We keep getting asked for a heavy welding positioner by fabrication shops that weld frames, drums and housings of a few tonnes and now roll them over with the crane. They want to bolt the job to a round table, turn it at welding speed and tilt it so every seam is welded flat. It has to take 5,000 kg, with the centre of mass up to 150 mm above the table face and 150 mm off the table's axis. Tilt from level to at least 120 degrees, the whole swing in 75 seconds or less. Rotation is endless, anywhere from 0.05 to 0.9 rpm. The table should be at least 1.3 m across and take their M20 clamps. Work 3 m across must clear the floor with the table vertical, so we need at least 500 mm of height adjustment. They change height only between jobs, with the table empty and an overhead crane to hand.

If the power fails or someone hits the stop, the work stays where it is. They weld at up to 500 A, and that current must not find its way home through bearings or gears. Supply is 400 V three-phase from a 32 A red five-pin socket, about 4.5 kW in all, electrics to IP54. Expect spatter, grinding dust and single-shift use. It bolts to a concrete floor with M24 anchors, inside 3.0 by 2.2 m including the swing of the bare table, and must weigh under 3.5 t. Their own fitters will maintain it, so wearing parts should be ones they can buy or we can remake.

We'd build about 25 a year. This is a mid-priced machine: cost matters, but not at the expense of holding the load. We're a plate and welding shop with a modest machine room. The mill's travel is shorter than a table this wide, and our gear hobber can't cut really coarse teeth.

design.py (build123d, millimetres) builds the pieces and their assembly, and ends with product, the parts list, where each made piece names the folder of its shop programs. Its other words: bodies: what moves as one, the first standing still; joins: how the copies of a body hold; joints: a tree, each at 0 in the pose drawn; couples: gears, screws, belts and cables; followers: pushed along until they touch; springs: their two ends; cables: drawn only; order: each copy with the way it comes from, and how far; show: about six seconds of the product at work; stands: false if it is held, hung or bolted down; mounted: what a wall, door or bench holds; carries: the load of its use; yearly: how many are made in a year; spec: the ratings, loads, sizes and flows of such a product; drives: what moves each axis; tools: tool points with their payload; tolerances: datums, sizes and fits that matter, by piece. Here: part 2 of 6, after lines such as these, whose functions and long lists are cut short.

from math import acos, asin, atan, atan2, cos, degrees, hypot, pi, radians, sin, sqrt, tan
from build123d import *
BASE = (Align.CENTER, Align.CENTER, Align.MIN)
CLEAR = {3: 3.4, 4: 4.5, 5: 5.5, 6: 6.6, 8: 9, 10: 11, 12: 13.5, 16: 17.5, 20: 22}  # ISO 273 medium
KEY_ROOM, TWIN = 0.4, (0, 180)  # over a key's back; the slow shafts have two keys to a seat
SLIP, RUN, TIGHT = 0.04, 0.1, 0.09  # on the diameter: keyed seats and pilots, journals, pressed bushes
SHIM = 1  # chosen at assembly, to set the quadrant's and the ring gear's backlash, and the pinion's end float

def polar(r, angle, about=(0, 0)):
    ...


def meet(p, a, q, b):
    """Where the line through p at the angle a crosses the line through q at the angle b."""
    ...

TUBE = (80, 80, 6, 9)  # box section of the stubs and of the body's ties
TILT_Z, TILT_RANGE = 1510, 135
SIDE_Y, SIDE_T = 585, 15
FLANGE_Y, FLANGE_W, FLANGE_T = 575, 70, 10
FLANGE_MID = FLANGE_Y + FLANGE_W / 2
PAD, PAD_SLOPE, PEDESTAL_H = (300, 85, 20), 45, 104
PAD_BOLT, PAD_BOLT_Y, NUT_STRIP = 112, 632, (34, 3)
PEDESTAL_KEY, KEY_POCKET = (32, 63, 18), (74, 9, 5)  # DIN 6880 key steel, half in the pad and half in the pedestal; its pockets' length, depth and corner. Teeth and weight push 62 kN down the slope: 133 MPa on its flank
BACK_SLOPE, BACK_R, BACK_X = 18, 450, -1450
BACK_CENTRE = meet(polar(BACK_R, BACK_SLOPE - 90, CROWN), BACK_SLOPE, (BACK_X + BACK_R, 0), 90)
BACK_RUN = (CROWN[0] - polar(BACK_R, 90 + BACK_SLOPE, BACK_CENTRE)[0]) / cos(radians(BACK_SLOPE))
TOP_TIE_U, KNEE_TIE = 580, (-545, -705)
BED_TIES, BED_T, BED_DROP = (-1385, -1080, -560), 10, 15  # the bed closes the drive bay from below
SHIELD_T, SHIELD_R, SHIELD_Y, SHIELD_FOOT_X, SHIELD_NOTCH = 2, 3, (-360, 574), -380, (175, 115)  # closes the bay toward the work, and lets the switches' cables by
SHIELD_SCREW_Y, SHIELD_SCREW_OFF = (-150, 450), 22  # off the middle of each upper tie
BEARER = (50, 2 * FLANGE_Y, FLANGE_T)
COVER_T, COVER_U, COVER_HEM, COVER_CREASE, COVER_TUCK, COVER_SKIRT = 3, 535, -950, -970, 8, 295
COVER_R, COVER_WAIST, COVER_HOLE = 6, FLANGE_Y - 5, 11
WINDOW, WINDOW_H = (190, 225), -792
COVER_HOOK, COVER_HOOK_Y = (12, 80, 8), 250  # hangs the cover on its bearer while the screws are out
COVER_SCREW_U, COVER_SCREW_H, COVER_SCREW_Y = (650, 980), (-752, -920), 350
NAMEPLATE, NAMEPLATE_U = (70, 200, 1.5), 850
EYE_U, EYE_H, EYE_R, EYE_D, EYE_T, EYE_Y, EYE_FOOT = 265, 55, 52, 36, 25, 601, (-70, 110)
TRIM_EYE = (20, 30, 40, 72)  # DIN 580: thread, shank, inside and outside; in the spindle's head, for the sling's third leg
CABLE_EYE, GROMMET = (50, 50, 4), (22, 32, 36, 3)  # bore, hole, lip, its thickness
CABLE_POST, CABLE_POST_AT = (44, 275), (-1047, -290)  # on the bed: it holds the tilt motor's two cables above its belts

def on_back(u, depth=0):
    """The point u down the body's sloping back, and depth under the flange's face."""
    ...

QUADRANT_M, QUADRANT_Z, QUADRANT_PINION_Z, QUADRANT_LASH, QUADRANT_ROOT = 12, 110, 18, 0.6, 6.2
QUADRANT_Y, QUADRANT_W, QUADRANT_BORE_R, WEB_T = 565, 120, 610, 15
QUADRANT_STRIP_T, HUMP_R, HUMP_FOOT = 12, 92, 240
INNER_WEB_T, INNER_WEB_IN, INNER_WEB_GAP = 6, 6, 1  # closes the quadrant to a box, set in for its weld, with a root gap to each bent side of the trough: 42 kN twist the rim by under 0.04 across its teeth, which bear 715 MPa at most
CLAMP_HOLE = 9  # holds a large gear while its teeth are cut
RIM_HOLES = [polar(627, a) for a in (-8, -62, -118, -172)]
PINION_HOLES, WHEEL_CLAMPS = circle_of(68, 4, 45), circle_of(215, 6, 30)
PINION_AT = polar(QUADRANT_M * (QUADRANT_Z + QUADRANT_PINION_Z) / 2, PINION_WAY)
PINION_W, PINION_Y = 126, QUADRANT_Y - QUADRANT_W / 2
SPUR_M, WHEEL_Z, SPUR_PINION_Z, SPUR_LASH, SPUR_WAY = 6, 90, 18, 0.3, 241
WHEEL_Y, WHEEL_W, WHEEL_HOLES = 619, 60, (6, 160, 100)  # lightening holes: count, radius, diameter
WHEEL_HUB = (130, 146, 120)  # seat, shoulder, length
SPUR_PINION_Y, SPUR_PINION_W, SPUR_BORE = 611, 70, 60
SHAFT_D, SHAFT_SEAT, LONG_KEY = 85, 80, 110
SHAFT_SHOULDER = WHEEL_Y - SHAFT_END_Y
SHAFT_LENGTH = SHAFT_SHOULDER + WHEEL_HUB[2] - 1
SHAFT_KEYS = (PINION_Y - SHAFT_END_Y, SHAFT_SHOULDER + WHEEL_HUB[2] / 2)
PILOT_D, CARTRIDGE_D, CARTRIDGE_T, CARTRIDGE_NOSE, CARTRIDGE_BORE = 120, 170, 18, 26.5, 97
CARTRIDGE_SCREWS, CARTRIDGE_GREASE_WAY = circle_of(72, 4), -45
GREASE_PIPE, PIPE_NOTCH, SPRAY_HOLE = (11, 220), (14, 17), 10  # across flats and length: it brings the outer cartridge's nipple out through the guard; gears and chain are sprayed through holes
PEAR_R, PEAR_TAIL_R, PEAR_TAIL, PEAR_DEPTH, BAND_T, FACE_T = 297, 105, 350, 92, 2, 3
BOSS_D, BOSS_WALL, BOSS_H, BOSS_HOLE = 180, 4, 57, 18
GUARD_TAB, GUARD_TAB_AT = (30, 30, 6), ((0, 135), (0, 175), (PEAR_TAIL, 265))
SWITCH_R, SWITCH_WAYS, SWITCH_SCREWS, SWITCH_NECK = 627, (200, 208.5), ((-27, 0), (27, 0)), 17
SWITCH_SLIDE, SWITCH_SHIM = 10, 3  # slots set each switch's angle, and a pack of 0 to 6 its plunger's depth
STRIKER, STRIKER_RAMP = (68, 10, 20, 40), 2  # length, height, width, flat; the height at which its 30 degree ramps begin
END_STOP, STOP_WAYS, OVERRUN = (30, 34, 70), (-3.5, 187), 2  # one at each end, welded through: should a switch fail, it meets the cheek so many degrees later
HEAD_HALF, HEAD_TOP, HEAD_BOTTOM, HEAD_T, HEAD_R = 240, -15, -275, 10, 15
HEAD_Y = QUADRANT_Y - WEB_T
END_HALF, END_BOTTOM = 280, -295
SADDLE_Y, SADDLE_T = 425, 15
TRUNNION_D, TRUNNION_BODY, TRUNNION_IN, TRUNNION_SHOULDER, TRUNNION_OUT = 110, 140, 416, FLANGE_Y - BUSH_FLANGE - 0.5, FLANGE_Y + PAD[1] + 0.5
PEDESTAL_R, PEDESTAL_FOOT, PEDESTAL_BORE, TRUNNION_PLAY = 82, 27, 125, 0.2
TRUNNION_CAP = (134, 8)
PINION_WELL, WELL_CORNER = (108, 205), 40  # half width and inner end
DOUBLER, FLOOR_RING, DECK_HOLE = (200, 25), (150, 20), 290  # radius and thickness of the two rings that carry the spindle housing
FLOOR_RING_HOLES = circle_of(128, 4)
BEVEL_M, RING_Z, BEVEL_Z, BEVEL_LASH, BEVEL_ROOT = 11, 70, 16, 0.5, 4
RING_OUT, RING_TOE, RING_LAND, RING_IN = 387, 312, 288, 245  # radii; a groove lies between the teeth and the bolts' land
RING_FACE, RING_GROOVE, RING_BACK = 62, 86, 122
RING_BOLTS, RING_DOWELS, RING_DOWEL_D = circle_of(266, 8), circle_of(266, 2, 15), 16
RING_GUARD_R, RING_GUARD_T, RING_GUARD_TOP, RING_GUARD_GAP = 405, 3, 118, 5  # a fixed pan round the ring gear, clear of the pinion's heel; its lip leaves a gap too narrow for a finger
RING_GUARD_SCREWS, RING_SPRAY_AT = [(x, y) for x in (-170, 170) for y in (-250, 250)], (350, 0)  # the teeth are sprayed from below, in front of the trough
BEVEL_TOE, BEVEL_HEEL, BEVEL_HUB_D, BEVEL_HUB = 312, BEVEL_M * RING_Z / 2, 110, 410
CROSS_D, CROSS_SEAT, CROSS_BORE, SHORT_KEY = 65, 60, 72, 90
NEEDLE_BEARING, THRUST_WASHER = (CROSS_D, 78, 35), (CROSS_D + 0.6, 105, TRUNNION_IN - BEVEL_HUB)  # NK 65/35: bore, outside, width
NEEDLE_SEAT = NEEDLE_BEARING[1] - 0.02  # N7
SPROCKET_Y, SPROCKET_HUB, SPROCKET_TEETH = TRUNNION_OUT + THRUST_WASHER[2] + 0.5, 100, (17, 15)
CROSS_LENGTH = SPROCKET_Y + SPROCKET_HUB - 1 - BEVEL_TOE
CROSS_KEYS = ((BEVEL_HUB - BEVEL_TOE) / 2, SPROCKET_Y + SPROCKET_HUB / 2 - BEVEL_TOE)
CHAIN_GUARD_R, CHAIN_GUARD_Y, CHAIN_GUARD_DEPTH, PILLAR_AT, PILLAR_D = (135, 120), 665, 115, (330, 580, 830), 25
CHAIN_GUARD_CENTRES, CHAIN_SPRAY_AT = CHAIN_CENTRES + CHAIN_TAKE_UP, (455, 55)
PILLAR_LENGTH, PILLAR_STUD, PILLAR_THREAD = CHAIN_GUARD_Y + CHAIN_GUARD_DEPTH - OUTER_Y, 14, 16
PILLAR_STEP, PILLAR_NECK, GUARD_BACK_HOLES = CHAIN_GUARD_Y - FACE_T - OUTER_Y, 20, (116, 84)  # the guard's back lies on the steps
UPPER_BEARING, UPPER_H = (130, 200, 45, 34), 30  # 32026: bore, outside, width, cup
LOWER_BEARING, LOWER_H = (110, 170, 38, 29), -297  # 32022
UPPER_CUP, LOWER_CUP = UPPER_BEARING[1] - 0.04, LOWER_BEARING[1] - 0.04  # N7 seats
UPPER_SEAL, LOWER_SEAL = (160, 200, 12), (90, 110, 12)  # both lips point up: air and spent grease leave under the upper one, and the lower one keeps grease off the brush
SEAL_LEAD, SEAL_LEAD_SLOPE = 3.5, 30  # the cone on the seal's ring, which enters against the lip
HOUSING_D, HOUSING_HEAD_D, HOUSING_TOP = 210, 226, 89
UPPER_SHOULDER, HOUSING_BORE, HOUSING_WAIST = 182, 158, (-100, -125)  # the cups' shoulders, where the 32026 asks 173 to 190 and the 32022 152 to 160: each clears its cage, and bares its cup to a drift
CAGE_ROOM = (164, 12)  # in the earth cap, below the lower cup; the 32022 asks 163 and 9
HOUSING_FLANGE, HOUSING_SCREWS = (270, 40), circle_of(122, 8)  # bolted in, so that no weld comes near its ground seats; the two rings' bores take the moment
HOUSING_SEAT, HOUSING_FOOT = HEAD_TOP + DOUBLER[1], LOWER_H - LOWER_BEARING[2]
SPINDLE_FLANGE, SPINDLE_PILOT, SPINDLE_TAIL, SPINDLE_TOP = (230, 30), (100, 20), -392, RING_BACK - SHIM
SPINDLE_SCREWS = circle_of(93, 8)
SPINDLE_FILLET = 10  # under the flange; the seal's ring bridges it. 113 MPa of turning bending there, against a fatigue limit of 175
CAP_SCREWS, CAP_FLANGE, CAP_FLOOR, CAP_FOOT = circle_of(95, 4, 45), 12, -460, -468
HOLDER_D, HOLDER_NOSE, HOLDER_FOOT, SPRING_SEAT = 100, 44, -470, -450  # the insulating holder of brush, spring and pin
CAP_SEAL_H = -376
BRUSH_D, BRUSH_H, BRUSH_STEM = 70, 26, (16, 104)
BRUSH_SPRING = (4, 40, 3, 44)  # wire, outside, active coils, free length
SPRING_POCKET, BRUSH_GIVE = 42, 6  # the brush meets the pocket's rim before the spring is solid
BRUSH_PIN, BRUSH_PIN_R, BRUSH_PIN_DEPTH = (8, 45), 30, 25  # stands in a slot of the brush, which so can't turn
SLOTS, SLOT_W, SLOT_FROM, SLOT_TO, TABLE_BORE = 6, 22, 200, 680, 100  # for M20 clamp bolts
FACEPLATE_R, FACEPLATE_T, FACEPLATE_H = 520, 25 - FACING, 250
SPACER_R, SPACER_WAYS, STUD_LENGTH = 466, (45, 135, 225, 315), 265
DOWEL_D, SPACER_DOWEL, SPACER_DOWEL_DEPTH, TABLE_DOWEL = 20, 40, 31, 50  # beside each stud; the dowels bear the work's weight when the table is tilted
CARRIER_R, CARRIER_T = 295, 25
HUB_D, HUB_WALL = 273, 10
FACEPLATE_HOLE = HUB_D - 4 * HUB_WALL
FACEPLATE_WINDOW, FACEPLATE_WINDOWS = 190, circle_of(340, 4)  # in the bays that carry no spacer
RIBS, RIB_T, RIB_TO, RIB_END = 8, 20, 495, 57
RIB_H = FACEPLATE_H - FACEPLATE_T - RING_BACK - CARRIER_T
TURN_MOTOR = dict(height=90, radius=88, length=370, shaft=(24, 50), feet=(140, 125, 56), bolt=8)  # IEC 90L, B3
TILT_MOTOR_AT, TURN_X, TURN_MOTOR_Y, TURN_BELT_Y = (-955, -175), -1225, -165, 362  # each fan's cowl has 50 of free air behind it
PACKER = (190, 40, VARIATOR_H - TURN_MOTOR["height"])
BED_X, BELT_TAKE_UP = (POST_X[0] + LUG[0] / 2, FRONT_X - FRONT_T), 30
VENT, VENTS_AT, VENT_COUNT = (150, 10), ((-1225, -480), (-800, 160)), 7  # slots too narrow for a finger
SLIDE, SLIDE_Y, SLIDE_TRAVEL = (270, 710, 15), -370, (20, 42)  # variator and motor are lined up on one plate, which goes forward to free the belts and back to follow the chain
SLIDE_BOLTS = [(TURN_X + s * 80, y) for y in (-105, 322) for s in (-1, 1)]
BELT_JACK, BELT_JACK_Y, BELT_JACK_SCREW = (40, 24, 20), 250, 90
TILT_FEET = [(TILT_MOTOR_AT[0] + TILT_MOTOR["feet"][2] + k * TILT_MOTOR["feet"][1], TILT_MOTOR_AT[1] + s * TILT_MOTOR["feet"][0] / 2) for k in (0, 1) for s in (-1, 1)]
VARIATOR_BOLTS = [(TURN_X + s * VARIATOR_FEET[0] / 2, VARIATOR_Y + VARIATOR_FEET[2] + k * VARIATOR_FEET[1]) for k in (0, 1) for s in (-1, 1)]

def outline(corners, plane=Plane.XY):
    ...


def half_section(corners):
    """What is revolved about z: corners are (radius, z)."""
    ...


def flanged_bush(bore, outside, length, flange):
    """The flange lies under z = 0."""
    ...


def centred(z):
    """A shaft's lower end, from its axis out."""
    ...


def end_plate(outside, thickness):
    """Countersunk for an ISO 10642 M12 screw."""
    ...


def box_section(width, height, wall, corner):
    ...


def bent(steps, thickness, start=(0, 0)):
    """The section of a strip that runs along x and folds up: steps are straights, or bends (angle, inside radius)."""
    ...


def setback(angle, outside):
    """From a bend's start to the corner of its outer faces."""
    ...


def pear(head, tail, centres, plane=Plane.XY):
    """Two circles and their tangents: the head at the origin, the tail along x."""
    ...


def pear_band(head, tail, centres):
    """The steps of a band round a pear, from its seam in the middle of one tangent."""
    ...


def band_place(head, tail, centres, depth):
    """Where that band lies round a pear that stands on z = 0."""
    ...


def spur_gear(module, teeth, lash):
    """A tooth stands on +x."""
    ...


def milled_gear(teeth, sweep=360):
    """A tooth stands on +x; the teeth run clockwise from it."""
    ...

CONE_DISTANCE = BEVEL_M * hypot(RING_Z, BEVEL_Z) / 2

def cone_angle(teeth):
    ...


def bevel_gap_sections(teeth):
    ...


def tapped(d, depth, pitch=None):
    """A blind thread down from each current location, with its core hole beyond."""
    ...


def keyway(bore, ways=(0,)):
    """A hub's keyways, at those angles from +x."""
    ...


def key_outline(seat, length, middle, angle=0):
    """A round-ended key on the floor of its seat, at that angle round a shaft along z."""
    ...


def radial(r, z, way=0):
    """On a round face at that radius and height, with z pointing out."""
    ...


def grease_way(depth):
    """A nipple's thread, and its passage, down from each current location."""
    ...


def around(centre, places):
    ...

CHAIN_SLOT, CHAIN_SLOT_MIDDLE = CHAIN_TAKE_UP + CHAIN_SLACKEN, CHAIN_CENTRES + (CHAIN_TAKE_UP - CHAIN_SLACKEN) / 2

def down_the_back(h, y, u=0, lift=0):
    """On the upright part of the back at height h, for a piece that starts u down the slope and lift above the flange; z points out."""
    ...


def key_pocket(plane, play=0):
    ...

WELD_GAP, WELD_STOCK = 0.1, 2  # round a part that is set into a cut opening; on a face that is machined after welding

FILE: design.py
def make_cable_eye():
    with BuildPart() as piece:
        Box(*CABLE_EYE, align=BASE)
        Hole(GROMMET[1] / 2)
    return piece.part


POST_EYE_H = CABLE_POST[1] - CABLE_POST[0] / 2


def make_cable_post():
    with BuildPart() as piece:
        Box(*CABLE_POST, CABLE_EYE[2], align=(Align.CENTER, Align.MIN, Align.MIN))
        with Locations((0, POST_EYE_H)):
            Hole(GROMMET[1] / 2)
    return piece.part


def make_bed_tie():
    with BuildPart() as piece:
        extrude(box_section(*TUBE), FLANGE_Y, both=True)
    return piece.part


SHIELD_TAPS = [(y, -SHIELD_SCREW_OFF, TUBE[1] / 2) for y in SHIELD_SCREW_Y]


def make_upper_tie():
    with BuildPart() as piece:
        extrude(box_section(*TUBE), SIDE_Y, both=True)
        with Locations(*SHIELD_TAPS):
            Hole(8 / 2, 2 * TUBE[2])
    return piece.part


SHIELD_TOP, SHIELD_BEND = on_back(TOP_TIE_U - TUBE[0] / 2, FLANGE_T + TUBE[1] / 2), 90 - BACK_SLOPE
SHIELD_KNEE = meet(SHIELD_TOP, -SHIELD_BEND, (0, KNEE_TIE[1] + TUBE[1] / 2), 0)
SHIELD_DROP, SHIELD_SETBACK = hypot(SHIELD_KNEE[0] - SHIELD_TOP[0], SHIELD_KNEE[1] - SHIELD_TOP[1]), setback(SHIELD_BEND, SHIELD_R + SHIELD_T)
SHIELD = [SHIELD_DROP - SHIELD_SETBACK, (SHIELD_BEND, SHIELD_R), SHIELD_FOOT_X - SHIELD_KNEE[0] - SHIELD_SETBACK]
SHIELD_W, SHIELD_MIDDLE = SHIELD_Y[1] - SHIELD_Y[0], sum(SHIELD_Y) / 2
SHIELD_FOOT = Pos(SHIELD_DROP, 0, 0) * Rot(0, -SHIELD_BEND, 0)
SHIELD_HOLES = [face * Pos(x, y - SHIELD_MIDDLE) for face, x in ((Pos(), SHIELD_SCREW_OFF), (SHIELD_FOOT, KNEE_TIE[0] + SHIELD_SCREW_OFF - SHIELD_KNEE[0])) for y in SHIELD_SCREW_Y]


def make_spatter_shield():
    """Hangs on the top tie's front, and its foot lies on the knee tie and reaches over the front plate's lip."""
    with BuildPart() as piece:
        extrude(bent(SHIELD, SHIELD_T), SHIELD_W / 2, both=True)
        with Locations((0, -SHIELD_W / 2)):
            Box(*SHIELD_NOTCH, SHIELD_T, align=Align.MIN, mode=Mode.SUBTRACT)
        with Locations(*SHIELD_HOLES):
            Hole(10 / 2, 2 * SHIELD_T)
    return piece.part


def make_cover_bearer():
    with BuildPart() as piece:
        Box(*BEARER, align=BASE)
        with Locations((0, -COVER_SCREW_Y), (0, COVER_SCREW_Y)):
            Hole(8 / 2)
    return piece.part


def make_bed():
    with BuildPart() as piece:
        with BuildSketch():
            with Locations((sum(BED_X) / 2, 0)):
                Rectangle(BED_X[1] - BED_X[0], 2 * FLANGE_Y)
            with Locations(*TILT_FEET):
                SlotCenterToCenter(BELT_TAKE_UP, CLEAR[10], rotation=90, mode=Mode.SUBTRACT)
            with Locations(*VENTS_AT), GridLocations(0, 2.5 * VENT[1], 1, VENT_COUNT):
                SlotOverall(*VENT, mode=Mode.SUBTRACT)
        extrude(amount=BED_T)
        with Locations(*SLIDE_BOLTS):
            Hole(10 / 2)
    return piece.part


SLIDE_TAPS, SLIDE_SLOT = [(x - TURN_X, y) for x, y in VARIATOR_BOLTS], 12


def make_slide_plate():
    forward, backward = SLIDE_TRAVEL
    with BuildPart() as piece:
        with BuildSketch():
            with Locations((0, SLIDE_Y + SLIDE[1] / 2)):
                RectangleRounded(*SLIDE[:2], 10)
            with Locations(*[(x - TURN_X + (backward - forward) / 2, y) for x, y in SLIDE_BOLTS]):
                SlotCenterToCenter(forward + backward, SLIDE_SLOT, mode=Mode.SUBTRACT)
        extrude(amount=SLIDE[2])
        with Locations(*SLIDE_TAPS):
            Hole(10 / 2)
    return piece.part


PACKER_HOLES, PACKER_THREAD = [(s * TURN_MOTOR["feet"][0] / 2, 0, PACKER[2]) for s in (-1, 1)], 16


def make_motor_packer():
    with BuildPart() as piece:
        Box(*PACKER, align=BASE)
        with Locations(*PACKER_HOLES):
            tapped(8, PACKER_THREAD)
    return piece.part


def make_belt_jack_block():
    with BuildPart() as piece:
        Box(*BELT_JACK, align=BASE)
        Hole(10 / 2)
    return piece.part


SWITCHES = [polar(SWITCH_R, way) for way in SWITCH_WAYS]
SWITCH_TAPS = [polar(x, way + 90, centre) for centre, way in zip(SWITCHES, SWITCH_WAYS) for x, _ in SWITCH_SCREWS]


def ledge(way, side):
    """What an end stop meets when its middle stands at that angle; from the outside in."""
    return [polar(END_STOP[2] / 2, way + 90 * side, polar(SWITCH_R + r, way)) for r in (32, -32)]


def make_cheek():
    """Carries the inner end of the pinion shaft and both limit switches, and has a ledge for each of the quadrant's end stops."""
    tie_x, tie_top, under = KNEE_TIE[0], KNEE_TIE[1] + TUBE[1] / 2, FLANGE_T + TUBE[1]
    with BuildPart() as piece:
        with BuildSketch():
            add(outline([(tie_x - TUBE[0] / 2, tie_top), (tie_x + TUBE[0] / 2, tie_top), polar(115, -15, PINION_AT), *ledge(STOP_WAYS[0] - TILT_RANGE - OVERRUN, -1), polar(55, 10, SWITCHES[1]), polar(55, 50, SWITCHES[0]),
                         *reversed(ledge(STOP_WAYS[1] + OVERRUN, 1)), on_back(TOP_TIE_U - TUBE[0] / 2, FLANGE_T + 15), on_back(TOP_TIE_U - TUBE[0] / 2, under), on_back(TOP_TIE_U + TUBE[0] / 2, under),
                         polar(120, 195, PINION_AT), polar(125, 235, PINION_AT)]))
            for centre, way in zip(SWITCHES, SWITCH_WAYS):
                with Locations(centre):
                    SlotCenterToCenter(SWITCH_SLIDE, SWITCH_NECK, rotation=way + 90, mode=Mode.SUBTRACT)
        extrude(amount=SIDE_T, dir=(0, 0, 1))
        for d, places in ((PILOT_D, [PINION_AT]), (10, around(PINION_AT, CARTRIDGE_SCREWS)), (5, SWITCH_TAPS)):
            with Locations(*places):
                Hole(d / 2)
    return piece.part


SWITCH_BODY, SWITCH_FLANGE = (31, 30, 62), (76, 30, 6)  # the body of EN 50047


def make_switch_shim():
    with BuildPart() as piece:
        with BuildSketch():
            Rectangle(*SWITCH_FLANGE[:2])
            SlotCenterToCenter(SWITCH_SLIDE, SWITCH_NECK, mode=Mode.SUBTRACT)
        extrude(amount=SWITCH_SHIM)
        with Locations(*SWITCH_SCREWS):
            Hole(6 / 2)
    return piece.part


def tangent_from(point, centre, r, side):
    """Where a line from the point touches the circle."""
    dx, dy = point[0] - centre[0], point[1] - centre[1]
    return polar(r, degrees(atan2(dy, dx) + side * acos(r / hypot(dx, dy))), centre)


def make_lifting_eye():
    centre, ends = (0, EYE_H), [(x, 8) for x in EYE_FOOT]
    with BuildPart() as piece:
        with BuildSketch():
            with BuildLine():
                first, last = tangent_from(ends[0], centre, EYE_R, -1), tangent_from(ends[1], centre, EYE_R, 1)
                Polyline(first, ends[0], (EYE_FOOT[0], 0), (EYE_FOOT[1], 0), ends[1], last)
                ThreePointArc(first, polar(EYE_R, 90, centre), last)
            make_face()
        extrude(amount=EYE_T)
        with Locations(centre):
            Hole(EYE_D / 2)
    return piece.part


COVER = [BACK_RUN - COVER_U, (90 - BACK_SLOPE, BACK_R), BACK_CENTRE[1] - COVER_CREASE, (COVER_TUCK, COVER_R), COVER_SKIRT]
COVER_HALF = FLANGE_Y + FLANGE_W
COVER_TOP_HOLES = [(u - COVER_U, s * y) for u, y in ((TOP_TIE_U, COVER_SCREW_Y), *[(u, FLANGE_MID) for u in COVER_SCREW_U]) for s in (-1, 1)]
COVER_BACK_HOLES = [(h, s * FLANGE_MID) for h in COVER_SCREW_H for s in (-1, 1)]


def make_rear_cover():
    back = lambda h, y: down_the_back(h, y, COVER_U, COVER_T)
    with BuildPart() as piece:
        extrude(bent(COVER, COVER_T), COVER_HALF, both=True)
        with Locations(back(COVER_HEM, -COVER_WAIST - 50), back(COVER_HEM, COVER_WAIST + 50)):  # the skirt hangs between the pin lugs
            Box(2 * COVER_SKIRT, 100, 200, align=(Align.MAX, Align.CENTER, Align.CENTER), mode=Mode.SUBTRACT)
        with Locations(back(WINDOW_H, 0)):  # gives a hand the variator's dial
            Box(WINDOW[1], WINDOW[0], 40, mode=Mode.SUBTRACT)
        with Locations(*COVER_TOP_HOLES, *[back(h, y) for h, y in COVER_BACK_HOLES]):
            Hole(COVER_HOLE / 2, 2 * COVER_T)
    return piece.part


def make_cover_hook():
    with BuildPart() as piece:
        Box(*COVER_HOOK, align=(Align.MAX, Align.CENTER, Align.MIN))
    return piece.part


def make_nameplate():
    with BuildPart() as piece:
        with BuildSketch():
            RectangleRounded(*NAMEPLATE[:2], 4)
        extrude(amount=NAMEPLATE[2])
    return piece.part


# ---- Guards

PEAR_BAND, CHAIN_BAND = pear_band(PEAR_R, PEAR_TAIL_R, PEAR_TAIL), pear_band(*CHAIN_GUARD_R, CHAIN_GUARD_CENTRES)
NOTCH_WAY = (CARTRIDGE_GREASE_WAY - SPUR_WAY) % 360  # on the guard, from its tail
PEAR_TOUCH = PEAR_BAND[1][0] / 2
IN_THE_BAND = band_place(PEAR_R, PEAR_TAIL_R, PEAR_TAIL, PEAR_DEPTH).inverse()
GEAR_SPRAY_AT = IN_THE_BAND * radial(PEAR_R, PEAR_DEPTH / 2, PEAR_TOUCH) * Pos(0, -PEAR_BAND[0], 0)


def make_gear_guard_band():
    with BuildPart() as piece:
        extrude(bent(PEAR_BAND, BAND_T), PEAR_DEPTH / 2, both=True)
        with Locations(IN_THE_BAND * Rot(0, 0, NOTCH_WAY) * Pos(PEAR_R, 0, 0)):
            Box(4 * BAND_T, *PIPE_NOTCH, align=BASE, mode=Mode.SUBTRACT)
        with Locations(GEAR_SPRAY_AT):
            Hole(SPRAY_HOLE / 2, 2 * BAND_T)
    return piece.part


def make_gear_guard_face():
    with BuildPart() as piece:
        extrude(pear(PEAR_R, PEAR_TAIL_R, PEAR_TAIL), FACE_T, dir=(0, 0, 1))
        Hole(BOSS_D / 2 - BOSS_WALL)
    return piece.part


def make_boss_ring():
    with BuildPart() as piece:
        Cylinder(BOSS_D / 2, BOSS_H, align=BASE)
        Hole(BOSS_D / 2 - BOSS_WALL)
    return piece.part


def make_boss_lid():
    with BuildPart() as piece:
        Cylinder(BOSS_D / 2, FACE_T, align=BASE)
        Hole(BOSS_HOLE / 2)
    return piece.part


def make_guard_tab():
    with BuildPart() as piece:
        Box(*GUARD_TAB, align=BASE)
        Hole(10 / 2)
    return piece.part


def make_chain_guard_band():
    with BuildPart() as piece:
        extrude(bent(CHAIN_BAND, BAND_T), CHAIN_GUARD_DEPTH / 2, both=True)
    return piece.part


def make_chain_guard_face():
    with BuildPart() as piece:
        extrude(pear(*CHAIN_GUARD_R, CHAIN_GUARD_CENTRES), FACE_T, dir=(0, 0, 1))
        with Locations(*[(r, 0) for r in PILLAR_AT]):
            Hole(10 / 2)
        with Locations(CHAIN_SPRAY_AT):
            Hole(SPRAY_HOLE / 2)
    return piece.part


def make_chain_guard_back():
    with BuildPart() as piece:
        with BuildSketch():
            add(pear(*CHAIN_GUARD_R, CHAIN_GUARD_CENTRES))
            with Locations((CHAIN_SLOT_MIDDLE, 0)):
                SlotCenterToCenter(CHAIN_SLOT, GUARD_BACK_HOLES[1], mode=Mode.SUBTRACT)
        extrude(amount=FACE_T, dir=(0, 0, 1))
        Hole(GUARD_BACK_HOLES[0] / 2)
        with Locations(*[(r, 0) for r in PILLAR_AT]):
            Hole((PILLAR_NECK + 1) / 2)
    return piece.part


PILLAR_RELIEF, PILLAR_FLATS = (9.4, 3.5), (22, 35, 20)  # diameter and width; across flats, middle, length
GUARD_PILLAR = [(0, -PILLAR_STUD), (6, -PILLAR_STUD, 1.2), (6, -PILLAR_RELIEF[1]), (PILLAR_RELIEF[0] / 2, -PILLAR_RELIEF[1]), (PILLAR_RELIEF[0] / 2, 0), (PILLAR_D / 2, 0, 0.5),
                (PILLAR_D / 2, PILLAR_STEP, 0.5), (PILLAR_NECK / 2, PILLAR_STEP), (PILLAR_NECK / 2, PILLAR_LENGTH, 0.5), (0, PILLAR_LENGTH)]


def make_guard_pillar():
    across, middle, length = PILLAR_FLATS
    with BuildPart() as piece:
        revolve(half_section(GUARD_PILLAR), Axis.Z)
        with Locations((0, 0, PILLAR_LENGTH)):
            tapped(8, PILLAR_THREAD)
        with Locations(radial(across / 2, middle), radial(across / 2, middle, 180)):
            Box(length, PILLAR_D, 5, align=BASE, mode=Mode.SUBTRACT)
    return piece.part


# ---- Tilt drive

def make_quadrant_rim():
    with BuildPart() as piece:
        with BuildSketch():
            add(milled_gear(QUADRANT_Z, 180))
            Circle(QUADRANT_BORE_R, mode=Mode.SUBTRACT)
            Rectangle(3 * QUADRANT_BORE_R, 2 * QUADRANT_BORE_R, align=(Align.CENTER, Align.MIN), mode=Mode.SUBTRACT)
        extrude(amount=QUADRANT_W)
        with Locations(*RIM_HOLES):
            Hole(CLAMP_HOLE / 2)
    return piece.part


def hump():
    """The rise of an end plate round its trunnion."""
    with BuildSketch() as sketch:
        with BuildLine():
            first, last = tangent_from((-HUMP_FOOT, 0), (0, 0), HUMP_R, -1), tangent_from((HUMP_FOOT, 0), (0, 0), HUMP_R, 1)
            Polyline(first, (-HUMP_FOOT, 0), (HUMP_FOOT, 0), last)
            ThreePointArc(first, (0, HUMP_R), last)
        make_face()
    return sketch.sketch


def make_quadrant_web():
    with BuildPart() as piece:
        with BuildSketch():
            Circle(QUADRANT_BORE_R - WELD_GAP)
            Rectangle(3 * QUADRANT_BORE_R, 2 * QUADRANT_BORE_R, align=(Align.CENTER, Align.MIN), mode=Mode.SUBTRACT)
            add(hump())
        extrude(amount=WEB_T)
        Hole(TRUNNION_BODY / 2 + WELD_GAP)
    return piece.part


def make_inner_web():
    """Lies under both strips, between the rim and the trough."""
    with BuildPart() as piece:
        with BuildSketch():
            Circle(QUADRANT_BORE_R - WELD_GAP)
            with Locations((0, -QUADRANT_STRIP_T)):
                Rectangle(3 * QUADRANT_BORE_R, 2 * QUADRANT_BORE_R, align=(Align.CENTER, Align.MIN), mode=Mode.SUBTRACT)
            RectangleRounded(2 * (HEAD_HALF + INNER_WEB_GAP), 2 * (WELD_GAP - HEAD_BOTTOM), HEAD_R + HEAD_T, mode=Mode.SUBTRACT)
        extrude(amount=INNER_WEB_T)
    return piece.part


STRIP_FROM = HEAD_HALF + 2


def make_quadrant_strip():
    with BuildPart() as piece:
        Box(QUADRANT_BORE_R - WELD_GAP - STRIP_FROM, QUADRANT_W - WEB_T, QUADRANT_STRIP_T, align=BASE)
    return piece.part


def make_striker():
    length, height, width, flat = STRIKER
    with BuildPart() as piece:
        extrude(outline([(-length / 2, 0), (length / 2, 0), (length / 2, STRIKER_RAMP), (flat / 2, height), (-flat / 2, height), (-length / 2, STRIKER_RAMP)]), width, dir=(0, 0, 1))
    return piece.part


def make_end_stop():
    with BuildPart() as piece:
        Box(*END_STOP)
    return piece.part


def gear_blank(module, teeth, bore, width):
    return [(bore / 2, 0, 1.5), (module * (teeth + 2) / 2, 0), (module * (teeth + 2) / 2, width), (bore / 2, width, 1.5)]


def keyed_pinion(teeth, bore, width, ways=(0,), holes=()):
    with BuildPart() as piece:
        extrude(teeth, width, dir=(0, 0, 1))
        Hole(bore / 2)
        chamfer(piece.edges().filter_by(GeomType.CIRCLE).filter_by(lambda e: e.is_closed), 1.5)
        extrude(keyway(bore, ways), width, mode=Mode.SUBTRACT)
        for place in holes:
            with Locations(place):
                Hole(CLAMP_HOLE / 2)
    return piece.part


def make_quadrant_pinion():
    return keyed_pinion(milled_gear(QUADRANT_PINION_Z), SHAFT_D, PINION_W, TWIN, PINION_HOLES)


def make_spur_pinion():
    return keyed_pinion(spur_gear(SPUR_M, SPUR_PINION_Z, SPUR_LASH), SPUR_BORE, SPUR_PINION_W, TWIN)


def make_spur_wheel():
    count, radius, diameter = WHEEL_HOLES
    with BuildPart() as piece:
        extrude(spur_gear(SPUR_M, WHEEL_Z, SPUR_LASH), WHEEL_W, dir=(0, 0, 1))
        Hole(WHEEL_HUB[0] / 2)
        with PolarLocations(radius, count):
            Hole(diameter / 2)
        with Locations(*WHEEL_CLAMPS):
            Hole(CLAMP_HOLE / 2)
    return piece.part


WHEEL_HUB_SECTION = [(SHAFT_SEAT / 2, 0, 1.5), ((WHEEL_HUB[0] - RUN) / 2, 0, 2), ((WHEEL_HUB[0] - RUN) / 2, WHEEL_W), (WHEEL_HUB[1] / 2, WHEEL_W), (WHEEL_HUB[1] / 2, WHEEL_HUB[2], 2), (SHAFT_SEAT / 2, WHEEL_HUB[2], 1.5)]


def make_wheel_hub():
    with BuildPart() as piece:
        revolve(half_section(WHEEL_HUB_SECTION), Axis.Z)
        extrude(keyway(SHAFT_SEAT, TWIN), WHEEL_HUB[2], mode=Mode.SUBTRACT)
    return piece.part


END_THREAD = 26  # M12, for the end plates
PINION_SHAFT = [(0, 0), ((SHAFT_D - 2 * SLIP) / 2, 0, 1.5), ((SHAFT_D - 2 * SLIP) / 2, SHAFT_SHOULDER, 0.5), ((SHAFT_SEAT - SLIP) / 2, SHAFT_SHOULDER), ((SHAFT_SEAT - SLIP) / 2, SHAFT_LENGTH, 1.5), (0, SHAFT_LENGTH)]


def make_pinion_shaft():
    with BuildPart() as piece:
        revolve(half_section(PINION_SHAFT), Axis.Z)
        for seat, middle in zip((SHAFT_D, SHAFT_SEAT), SHAFT_KEYS):
            for angle in TWIN:
                extrude(key_outline(seat, LONG_KEY, middle, angle), seat / 2, mode=Mode.SUBTRACT)
        with Locations(Rot(180, 0, 0), (0, 0, SHAFT_LENGTH)):
            tapped(12, END_THREAD)
    return piece.part


CARTRIDGE = [(CARTRIDGE_BORE / 2, -CARTRIDGE_NOSE, 1), ((PILOT_D - RUN) / 2, -CARTRIDGE_NOSE, 1), ((PILOT_D - RUN) / 2, 0), (CARTRIDGE_D / 2, 0, 0.5), (CARTRIDGE_D / 2, CARTRIDGE_T, 1), (CARTRIDGE_BORE / 2, CARTRIDGE_T, 1)]
CARTRIDGE_SINK = (18, 11)  # for M10 cap screws
CARTRIDGE_GREASE = radial(CARTRIDGE_D / 2, CARTRIDGE_T / 2, CARTRIDGE_GREASE_WAY)


def make_cartridge():
    with BuildPart() as piece:
        revolve(half_section(CARTRIDGE), Axis.Z)
        with Locations(*[(x, y, CARTRIDGE_T) for x, y in CARTRIDGE_SCREWS]):
            CounterBoreHole(CLEAR[10] / 2, CARTRIDGE_SINK[0] / 2, CARTRIDGE_SINK[1], CARTRIDGE_T)
        with Locations(CARTRIDGE_GREASE):
            grease_way(CARTRIDGE_D / 2)
    return piece.part


def make_cartridge_shim():
    with BuildPart() as piece:
        Cylinder(CARTRIDGE_D / 2, SHIM, align=BASE)
        Hole(PILOT_D / 2 + 0.2)
        with Locations(*CARTRIDGE_SCREWS):
            Hole(CLEAR[10] / 2)
    return piece.part


OIL_HOLE = 6
SHAFT_BUSH = flanged_bush(SHAFT_D, CARTRIDGE_BORE, CARTRIDGE_NOSE + CARTRIDGE_T, 112)
SHAFT_BUSH_HOLE = radial(CARTRIDGE_BORE / 2, CARTRIDGE_NOSE + CARTRIDGE_T / 2, CARTRIDGE_GREASE_WAY)


def make_shaft_bush():
    with BuildPart() as piece:
        revolve(half_section(SHAFT_BUSH), Axis.Z)
        with Locations(SHAFT_BUSH_HOLE):
            Hole(OIL_HOLE / 2, 20)
    return piece.part


LARGE_END, SMALL_END = (104, 10), (80, 8)


def make_large_end_plate():
    with BuildPart() as piece:
        revolve(half_section(end_plate(*LARGE_END)), Axis.Z)
    return piece.part


def make_small_end_plate():
    with BuildPart() as piece:
        revolve(half_section(end_plate(*SMALL_END)), Axis.Z)
    return piece.part


# ---- Crosshead

TROUGH_LEG = HEAD_TOP - HEAD_BOTTOM - 2 * HEAD_T - HEAD_R
TROUGH = [TROUGH_LEG, (90, HEAD_R), 2 * (HEAD_HALF - HEAD_T - HEAD_R), (90, HEAD_R), TROUGH_LEG]
TROUGH_HOLE, TROUGH_HOLE_D = (TROUGH_LEG + HEAD_R + HEAD_T, 0, HEAD_HALF), HOUSING_D + 20


def make_trough():
    with BuildPart() as piece:
        extrude(bent(TROUGH, HEAD_T), HEAD_Y, both=True)
        with Locations(Pos(TROUGH_HOLE) * Rot(0, 90, 0)):
            Hole(TROUGH_HOLE_D / 2, 2 * HEAD_T)
    return piece.part


TRUNNION_CHORD = sqrt(TRUNNION_BODY ** 2 / 4 - HEAD_TOP ** 2) + WELD_GAP


def make_deck():
    with BuildPart() as piece:
        with BuildSketch():
            Rectangle(2 * HEAD_HALF, 2 * HEAD_Y)
            Circle(DECK_HOLE / 2, mode=Mode.SUBTRACT)
            with Locations((0, -HEAD_Y), (0, HEAD_Y)):
                Rectangle(2 * TRUNNION_CHORD, 2 * (HEAD_Y - TRUNNION_IN + 1), mode=Mode.SUBTRACT)
            with Locations((0, PINION_WELL[1])):
                RectangleRounded(2 * PINION_WELL[0], TRUNNION_IN - PINION_WELL[1], WELL_CORNER, align=(Align.CENTER, Align.MIN), mode=Mode.SUBTRACT)
        extrude(amount=HEAD_T)
        with Locations(*RING_GUARD_SCREWS):
            Hole(8 / 2)
    return piece.part


def make_doubler():
    with BuildPart() as piece:
        Cylinder(*DOUBLER, align=BASE)
        Hole(HOUSING_D / 2)
        with Locations(*HOUSING_SCREWS):
            Hole(10 / 2)
    return piece.part


def make_floor_ring():
    with BuildPart() as piece:
        Cylinder(*FLOOR_RING, align=BASE)
        Hole(HOUSING_D / 2)
        with Locations(*FLOOR_RING_HOLES):
            Hole(CLAMP_HOLE / 2)
    return piece.part


def trough_inside():
    half, top, bottom = HEAD_HALF - HEAD_T - WELD_GAP, HEAD_TOP - HEAD_T, HEAD_BOTTOM + HEAD_T
    return outline([(-half, top), (-half, bottom, 25), (half, bottom, 25), (half, top)])


def make_diaphragm():  # one on each side of the spindle housing
    with BuildPart() as piece:
        extrude(trough_inside(), HEAD_T, dir=(0, 0, 1))
    return piece.part


def make_saddle():
    with BuildPart() as piece:
        extrude(trough_inside(), SADDLE_T, dir=(0, 0, 1))
        Hole(TRUNNION_BODY / 2 + WELD_GAP, 2 * SADDLE_T)
    return piece.part


def make_end_wall():
    with BuildPart() as piece:
        with BuildSketch():
            add(outline([(-END_HALF, 0), (-END_HALF, END_BOTTOM, 30), (END_HALF, END_BOTTOM, 30), (END_HALF, 0)]))
            add(hump())
        extrude(amount=WEB_T)
        Hole(TRUNNION_BODY / 2 + WELD_GAP)
    return piece.part


TRUNNION_LENGTH, JOURNAL, JOURNAL_LENGTH = TRUNNION_OUT - TRUNNION_IN, TRUNNION_D - TRUNNION_PLAY, TRUNNION_OUT - TRUNNION_SHOULDER


def trunnion_skin(stock=0):
    """stock is left on journal and shoulder until the crosshead is welded."""
    r, shoulder = JOURNAL / 2 + stock, TRUNNION_LENGTH - JOURNAL_LENGTH + stock
    return [(TRUNNION_BODY / 2, 0, 2), (TRUNNION_BODY / 2, shoulder, 1 + stock), (r, shoulder), (r, TRUNNION_LENGTH, 1.5 + stock)]

def right_trunnion_section(stock=0):
    return [(0, 0), *trunnion_skin(stock), (0, TRUNNION_LENGTH)]


def left_trunnion_section(stock=0):
    seat, width = NEEDLE_SEAT / 2 - stock, NEEDLE_BEARING[2]
    return [(seat, 0, 1 + stock), *trunnion_skin(stock), (seat, TRUNNION_LENGTH, 1 + stock), (seat, TRUNNION_LENGTH - width), (CROSS_BORE / 2, TRUNNION_LENGTH - width), (CROSS_BORE / 2, width), (seat, width)]


TRUNNION_GREASE = radial(TRUNNION_BODY / 2, 85, -90)


def make_right_trunnion():
    with BuildPart() as piece:
        revolve(half_section(right_trunnion_section()), Axis.Z)
        with Locations((0, 0, TRUNNION_LENGTH)):
            tapped(12, END_THREAD)
    return piece.part


def make_left_trunnion():
    with BuildPart() as piece:
        revolve(half_section(left_trunnion_section()), Axis.Z)
        with Locations(TRUNNION_GREASE):
            grease_way(TRUNNION_BODY / 2)
    return piece.part


def make_trunnion_cap():
    with BuildPart() as piece:
        revolve(half_section(end_plate(*TRUNNION_CAP)), Axis.Z)
    return piece.part


def pedestal_outline(sole=0):
    """The trunnion's axis is the origin; sole is stock under the foot."""
    half, foot = PAD[0] / 2, PEDESTAL_FOOT - PEDESTAL_H
    with BuildSketch() as sketch:
        with BuildLine():
            Polyline((-PEDESTAL_R, 0), (-PEDESTAL_R, foot), (-half, foot), (-half, -PEDESTAL_H - sole), (half, -PEDESTAL_H - sole), (half, foot), (PEDESTAL_R, foot), (PEDESTAL_R, 0))
            ThreePointArc((PEDESTAL_R, 0), (0, PEDESTAL_R), (-PEDESTAL_R, 0))
        make_face()
        fillet(sketch.vertices().filter_by(lambda v: abs(abs(v.X) - PEDESTAL_R) < 1 and v.Y < -1), 10)
    return sketch.sketch


PEDESTAL_HOLE_Z = PAD_BOLT_Y - FLANGE_Y
PEDESTAL_GREASE = radial(PEDESTAL_R, PAD[1] / 2, 90)


def make_pedestal():
    with BuildPart() as piece:
        extrude(pedestal_outline(), PAD[1], dir=(0, 0, 1))
        Hole(PEDESTAL_BORE / 2)
        chamfer(piece.edges().filter_by(GeomType.CIRCLE).filter_by(lambda e: e.is_closed), 1)
        with Locations(*[Pos(x, -PEDESTAL_H, PEDESTAL_HOLE_Z) * Rot(90, 0, 0) for x in (-PAD_BOLT, PAD_BOLT)]):
            Hole(CLEAR[20] / 2, 2 * PEDESTAL_FOOT)
        extrude(key_pocket(Plane.XZ.offset(PEDESTAL_H).shift_origin((0, -PEDESTAL_H, PAD[1] / 2)), play=SLIP), -KEY_POCKET[1], mode=Mode.SUBTRACT)
        with Locations(PEDESTAL_GREASE):
            grease_way(PEDESTAL_R)
    return piece.part


TRUNNION_BUSH = flanged_bush(TRUNNION_D, PEDESTAL_BORE, PAD[1], TRUNNION_BODY)
TRUNNION_BUSH_HOLE = radial(PEDESTAL_BORE / 2, PAD[1] / 2, 90)


def make_trunnion_bush():
    with BuildPart() as piece:
        revolve(half_section(TRUNNION_BUSH), Axis.Z)
        with Locations(TRUNNION_BUSH_HOLE):
            Hole(OIL_HOLE / 2, 20)
    return piece.part


HOUSING_LEDGE = HOUSING_SEAT + HOUSING_FLANGE[1]
HOUSING = [(LOWER_CUP / 2, HOUSING_FOOT, 1), ((HOUSING_D - RUN) / 2, HOUSING_FOOT, 1.5), ((HOUSING_D - RUN) / 2, HOUSING_SEAT), (HOUSING_FLANGE[0] / 2, HOUSING_SEAT, 1),
           (HOUSING_FLANGE[0] / 2, HOUSING_LEDGE, 1), (HOUSING_HEAD_D / 2, HOUSING_LEDGE), (HOUSING_HEAD_D / 2, HOUSING_TOP, 2),
           (UPPER_CUP / 2, HOUSING_TOP, 1), (UPPER_CUP / 2, UPPER_H), (UPPER_SHOULDER / 2, UPPER_H, 0.5), (UPPER_SHOULDER / 2, HOUSING_WAIST[0]),
           (HOUSING_BORE / 2, HOUSING_WAIST[1]), (HOUSING_BORE / 2, LOWER_H, 0.5), (LOWER_CUP / 2, LOWER_H)]
HOUSING_GREASE = radial((HOUSING_D - RUN) / 2, LOWER_H + 10)  # under the trough, at the front; it fills the room between the bearings
CAP_THREAD = 16


def make_spindle_housing():
    with BuildPart() as piece:
        revolve(half_section(HOUSING), Axis.Z)
        with Locations(*[Pos(x, y, HOUSING_FOOT) * Rot(180, 0, 0) for x, y in CAP_SCREWS]):
            tapped(8, CAP_THREAD)
        with Locations(*[(x, y, HOUSING_LEDGE) for x, y in HOUSING_SCREWS]):
            Hole(CLEAR[10] / 2, HOUSING_FLANGE[1])
        with Locations(HOUSING_GREASE):
            grease_way(40)
    return piece.part


# ---- Rotation drive and spindle

CROSS_SHAFT = [*centred(0), ((CROSS_SEAT - SLIP) / 2, 0, 1.5), ((CROSS_SEAT - SLIP) / 2, BEVEL_HUB - BEVEL_TOE), ((CROSS_D - SLIP) / 2, BEVEL_HUB - BEVEL_TOE, 0.5), ((CROSS_D - SLIP) / 2, SPROCKET_Y - BEVEL_TOE, 0.5),
               ((CROSS_SEAT - SLIP) / 2, SPROCKET_Y - BEVEL_TOE), ((CROSS_SEAT - SLIP) / 2, CROSS_LENGTH, 1.5), (0, CROSS_LENGTH)]


def make_cross_shaft():
    with BuildPart() as piece:
        revolve(half_section(CROSS_SHAFT), Axis.Z)
        for middle in CROSS_KEYS:
            for angle in TWIN:
                extrude(key_outline(CROSS_SEAT, SHORT_KEY, middle, angle), CROSS_SEAT / 2, mode=Mode.SUBTRACT)
        with Locations((0, 0, CROSS_LENGTH)):
            tapped(12, END_THREAD)
    return piece.part


def make_thrust_washer():
    bore, outside, thickness = THRUST_WASHER
    with BuildPart() as piece:
        Cylinder(outside / 2, thickness, align=BASE)
        Hole(bore / 2)
    return piece.part


def tip_slope(teeth):
    """Radius over distance from the apex, on a bevel gear's tip cone."""
    return tan(radians(cone_angle(teeth)) + atan(BEVEL_M / CONE_DISTANCE))


BEVEL_BLANK = [(CROSS_SEAT / 2, BEVEL_TOE, 1.5), (BEVEL_TOE * tip_slope(BEVEL_Z), BEVEL_TOE), ((BEVEL_HEEL - 4) * tip_slope(BEVEL_Z), BEVEL_HEEL - 4), ((BEVEL_HEEL - 4) * tip_slope(BEVEL_Z), BEVEL_HEEL),
               (BEVEL_HUB_D / 2, BEVEL_HEEL), (BEVEL_HUB_D / 2, BEVEL_HUB, 1), (CROSS_SEAT / 2, BEVEL_HUB, 1.5)]
BEVEL_SCREW = radial(BEVEL_HUB_D / 2, (BEVEL_HEEL + BEVEL_HUB) / 2 + 2, -90)


def make_bevel_pinion():
    with BuildPart() as gap:
        loft(bevel_gap_sections(BEVEL_Z), ruled=True)
    with BuildPart() as piece:
        revolve(half_section(BEVEL_BLANK), Axis.Z)
        with PolarLocations(0, BEVEL_Z):
            add(gap.part, mode=Mode.SUBTRACT)
        extrude(keyway(CROSS_SEAT, TWIN), BEVEL_HUB, mode=Mode.SUBTRACT)
        with Locations(BEVEL_SCREW):
            Hole(10 / 2, BEVEL_HUB_D / 2)
    return piece.part


RING_BLANK = [(RING_IN, RING_BACK), (RING_IN, RING_FACE), (RING_LAND, RING_FACE), (RING_LAND, RING_GROOVE), (RING_TOE, RING_GROOVE), (RING_TOE, RING_TOE / tip_slope(RING_Z)), (RING_OUT, RING_OUT / tip_slope(RING_Z)), (RING_OUT, RING_BACK)]


def make_ring_gear():
    with BuildPart() as gap:
        loft(bevel_gap_sections(RING_Z), ruled=True)
    with BuildPart() as piece:
        revolve(half_section(RING_BLANK), Axis.Z)
        with PolarLocations(0, RING_Z):
            add(gap.part, mode=Mode.SUBTRACT)
        for d, places in ((CLEAR[16], RING_BOLTS), (RING_DOWEL_D, RING_DOWELS)):
            with Locations(*places):
                Hole(d / 2, 2 * RING_BACK)
    return piece.part


RING_GUARD_H = RING_GUARD_TOP - HEAD_TOP - 2 * RING_GUARD_T
RING_GUARD_MID = HEAD_TOP + RING_GUARD_T + RING_GUARD_H / 2  # the band's middle, from the tilt axis


def make_ring_guard_floor():
    """Lies on the deck, open round the spindle housing and over the pinion's well, whose outer end still needs a cover on each side of the hub."""
    with BuildPart() as piece:
        with BuildSketch():
            Circle(RING_GUARD_R)
            Circle(DOUBLER[0] + 6, mode=Mode.SUBTRACT)
            Rectangle(2 * PINION_WELL[0], 2 * RING_GUARD_R, align=(Align.CENTER, Align.MIN), mode=Mode.SUBTRACT)
        extrude(amount=RING_GUARD_T)
        with Locations(*RING_GUARD_SCREWS):
            Hole(CLEAR[8] / 2)
        with Locations(RING_SPRAY_AT):
            Hole(SPRAY_HOLE / 2)
    return piece.part


def make_ring_guard_band():
    """Its notch goes down over the bevel pinion's hub."""
    with BuildPart() as piece:
        extrude(bent([(SKIRT_SWEEP, RING_GUARD_R - RING_GUARD_T)], RING_GUARD_T), RING_GUARD_H / 2, both=True)
        with BuildSketch(Plane.XY.offset(2 * RING_GUARD_R - 20)):
            with Locations((0, RING_GUARD_MID + 40)):
                SlotCenterToCenter(80, BEVEL_HUB_D + 10, rotation=90)
        extrude(amount=40, mode=Mode.SUBTRACT)
    return piece.part


def make_ring_guard_lip():
    with BuildPart() as piece:
        Cylinder(RING_GUARD_R, RING_GUARD_T, align=BASE)
        Hole(RING_OUT + RING_GUARD_GAP)
    return piece.part


SEAL_RING_H, SPINDLE_SHOULDER, THREAD_END = UPPER_H + UPPER_BEARING[2], SPINDLE_TOP - SPINDLE_FLANGE[1], HOUSING_FOOT - 25
UPPER_SEAT, LOWER_SEAT = UPPER_BEARING[0] / 2 + 0.01, LOWER_BEARING[0] / 2
RELIEF_R, RELIEF_FROM, RELIEF_TO = LOWER_SEAT - 1.5, HOUSING_FOOT, HOUSING_FOOT + 5  # the locknut's thread runs out here
SPINDLE = [*centred(SPINDLE_TAIL), (LOWER_SEAL[0] / 2, SPINDLE_TAIL, 2), (LOWER_SEAL[0] / 2, THREAD_END), (LOWER_SEAT, THREAD_END, 1.5), (LOWER_SEAT, RELIEF_FROM), (RELIEF_R, RELIEF_FROM), (RELIEF_R, RELIEF_TO), (LOWER_SEAT, RELIEF_TO),
           (LOWER_SEAT, LOWER_H + 8), (UPPER_SEAT - 3, LOWER_H + 30), (UPPER_SEAT - 3, UPPER_H - 12), (UPPER_SEAT, UPPER_H - 2),
           (UPPER_SEAT, SPINDLE_SHOULDER), (SPINDLE_FLANGE[0] / 2, SPINDLE_SHOULDER, 1), (SPINDLE_FLANGE[0] / 2, SPINDLE_TOP, 1),
           ((SPINDLE_PILOT[0] - SLIP) / 2, SPINDLE_TOP), ((SPINDLE_PILOT[0] - SLIP) / 2, SPINDLE_TOP + SPINDLE_PILOT[1], 1.5), (0, SPINDLE_TOP + SPINDLE_PILOT[1])]
TRIM_THREAD = TRIM_EYE[1] + 4


def make_spindle():
    with BuildPart() as piece:
        with BuildSketch(Plane.XZ) as section:
            add(outline(SPINDLE))
            fillet(section.vertices().sort_by_distance((UPPER_SEAT, SPINDLE_SHOULDER, 0))[0], SPINDLE_FILLET)
        revolve(axis=Axis.Z)
        with Locations(*[(x, y, SPINDLE_TOP) for x, y in SPINDLE_SCREWS]):
            Hole(20 / 2, SPINDLE_FLANGE[1])
        with Locations((0, 0, SPINDLE_TOP + SPINDLE_PILOT[1])):
            tapped(TRIM_EYE[0], TRIM_THREAD)
    return piece.part


SEAL_RING_T, SEAL_LAND_FROM = SPINDLE_SHOULDER - SEAL_RING_H, SEAL_LEAD / tan(radians(SEAL_LEAD_SLOPE))
SEAL_RING = [(UPPER_BEARING[0] / 2 - 0.01, 0, 0.5), (UPPER_SEAL[0] / 2 - SEAL_LEAD, 0), (UPPER_SEAL[0] / 2, SEAL_LAND_FROM), (UPPER_SEAL[0] / 2, SEAL_RING_T, 0.5),
             (UPPER_BEARING[0] / 2 - 0.01, SEAL_RING_T, SPINDLE_FILLET + 0.5)]


def make_seal_ring():
    """The upper bearing's abutment and the seal's land."""
    with BuildPart() as piece:
        revolve(half_section(SEAL_RING), Axis.Z)
    return piece.part


def make_spindle_shim():
    with BuildPart() as piece:
        Cylinder(SPINDLE_FLANGE[0] / 2, SHIM, align=BASE)
        Hole(SPINDLE_PILOT[0] / 2 + 0.2)
        with Locations(*SPINDLE_SCREWS):
            Hole(CLEAR[20] / 2)
    return piece.part


POCKET_RIM = SPINDLE_TAIL - BRUSH_H - BRUSH_GIVE
CAGE_FOOT = LOWER_H - LOWER_BEARING[3] - CAGE_ROOM[1]
EARTH_CAP = [(HOLDER_NOSE / 2 + 0.5, CAP_FOOT), (65, CAP_FOOT, 4), (65, CAP_SEAL_H), (85, CAP_SEAL_H, 3), (85, HOUSING_FOOT - CAP_FLANGE), (HOUSING_D / 2, HOUSING_FOOT - CAP_FLANGE, 1), (HOUSING_D / 2, HOUSING_FOOT),
             ((LOWER_CUP - RUN) / 2, HOUSING_FOOT), ((LOWER_CUP - RUN) / 2, HOUSING_FOOT + 4, 1), (CAGE_ROOM[0] / 2, HOUSING_FOOT + 4), (CAGE_ROOM[0] / 2, CAGE_FOOT), (78, CAGE_FOOT),
             (78, CAP_SEAL_H + LOWER_SEAL[2] + 2), (LOWER_SEAL[1] / 2, CAP_SEAL_H + LOWER_SEAL[2] + 2, 1),
             (LOWER_SEAL[1] / 2, CAP_SEAL_H), (HOLDER_D / 2, CAP_SEAL_H, 1), (HOLDER_D / 2, CAP_FLOOR), (HOLDER_NOSE / 2 + 0.5, CAP_FLOOR)]
BRUSH_HOLDER = [(BRUSH_STEM[0] / 2 + 0.25, HOLDER_FOOT), (HOLDER_NOSE / 2, HOLDER_FOOT, 1), (HOLDER_NOSE / 2, CAP_FLOOR), ((HOLDER_D + TIGHT) / 2, CAP_FLOOR, 1), ((HOLDER_D + TIGHT) / 2, POCKET_RIM, 0.5),
                (SPRING_POCKET / 2, POCKET_RIM), (SPRING_POCKET / 2, SPRING_SEAT), (BRUSH_STEM[0] / 2 + 0.25, SPRING_SEAT)]


def make_earth_cap():
    """Closes the spindle housing, and holds the lower seal and the brush's holder."""
    with BuildPart() as piece:
        revolve(half_section(EARTH_CAP), Axis.Z)
        with Locations(*[(x, y, HOUSING_FOOT) for x, y in CAP_SCREWS]):
            Hole(CLEAR[8] / 2, CAP_FLANGE)
    return piece.part


def make_brush_holder():
    with BuildPart() as piece:
        revolve(half_section(BRUSH_HOLDER), Axis.Z)
        with Locations((BRUSH_PIN_R, 0, POCKET_RIM)):
            Hole(BRUSH_PIN[0] / 2, BRUSH_PIN_DEPTH + 1)
    return piece.part


SPRING_LENGTH = SPINDLE_TAIL - BRUSH_H - SPRING_SEAT


def make_brush_spring():
    with BuildPart() as piece:
        Cylinder(BRUSH_SPRING[1] / 2, SPRING_LENGTH, align=BASE)
        Hole(BRUSH_SPRING[1] / 2 - BRUSH_SPRING[0])
    return piece.part


# ---- Faceplate and table

STUDS = [polar(SPACER_R, way) for way in SPACER_WAYS]
TABLE_DOWELS = [polar(SPACER_DOWEL, way + 90, stud) for way, stud in zip(SPACER_WAYS, STUDS)]
RIB_WAYS = [360 * (k + 0.5) / RIBS for k in range(RIBS)]
TABLE_RIB_WAYS = [360 * (k + 0.5) / SLOTS for k in range(SLOTS)]


def make_carrier():
    with BuildPart() as piece:
        Cylinder(CARRIER_R, CARRIER_T, align=BASE)
        for d, places in ((SPINDLE_PILOT[0], [(0, 0)]), (CLEAR[20], SPINDLE_SCREWS), (16, RING_BOLTS), (RING_DOWEL_D, RING_DOWELS)):
            with Locations(*places):
                Hole(d / 2)
    return piece.part


def make_faceplate_hub():
    with BuildPart() as piece:
        Cylinder(HUB_D / 2, RIB_H, align=BASE)
        Hole(HUB_D / 2 - HUB_WALL)
    return piece.part


def make_faceplate_rib():
    with BuildPart() as piece:
        extrude(outline([(HUB_D / 2, 0, 12), (CARRIER_R, 0), (RIB_TO, RIB_H - RIB_END), (RIB_TO, RIB_H), (HUB_D / 2, RIB_H, 12)]), RIB_T, dir=(0, 0, 1))
    return piece.part


def make_faceplate():
    with BuildPart() as piece:
        Cylinder(FACEPLATE_R, FACEPLATE_T, align=BASE)
        Hole(FACEPLATE_HOLE / 2)
        for d, places in ((FACEPLATE_WINDOW, FACEPLATE_WINDOWS), (CLEAR[20], STUDS), (DOWEL_D, TABLE_DOWELS)):
            with Locations(*places):
                Hole(d / 2)
    return piece.part
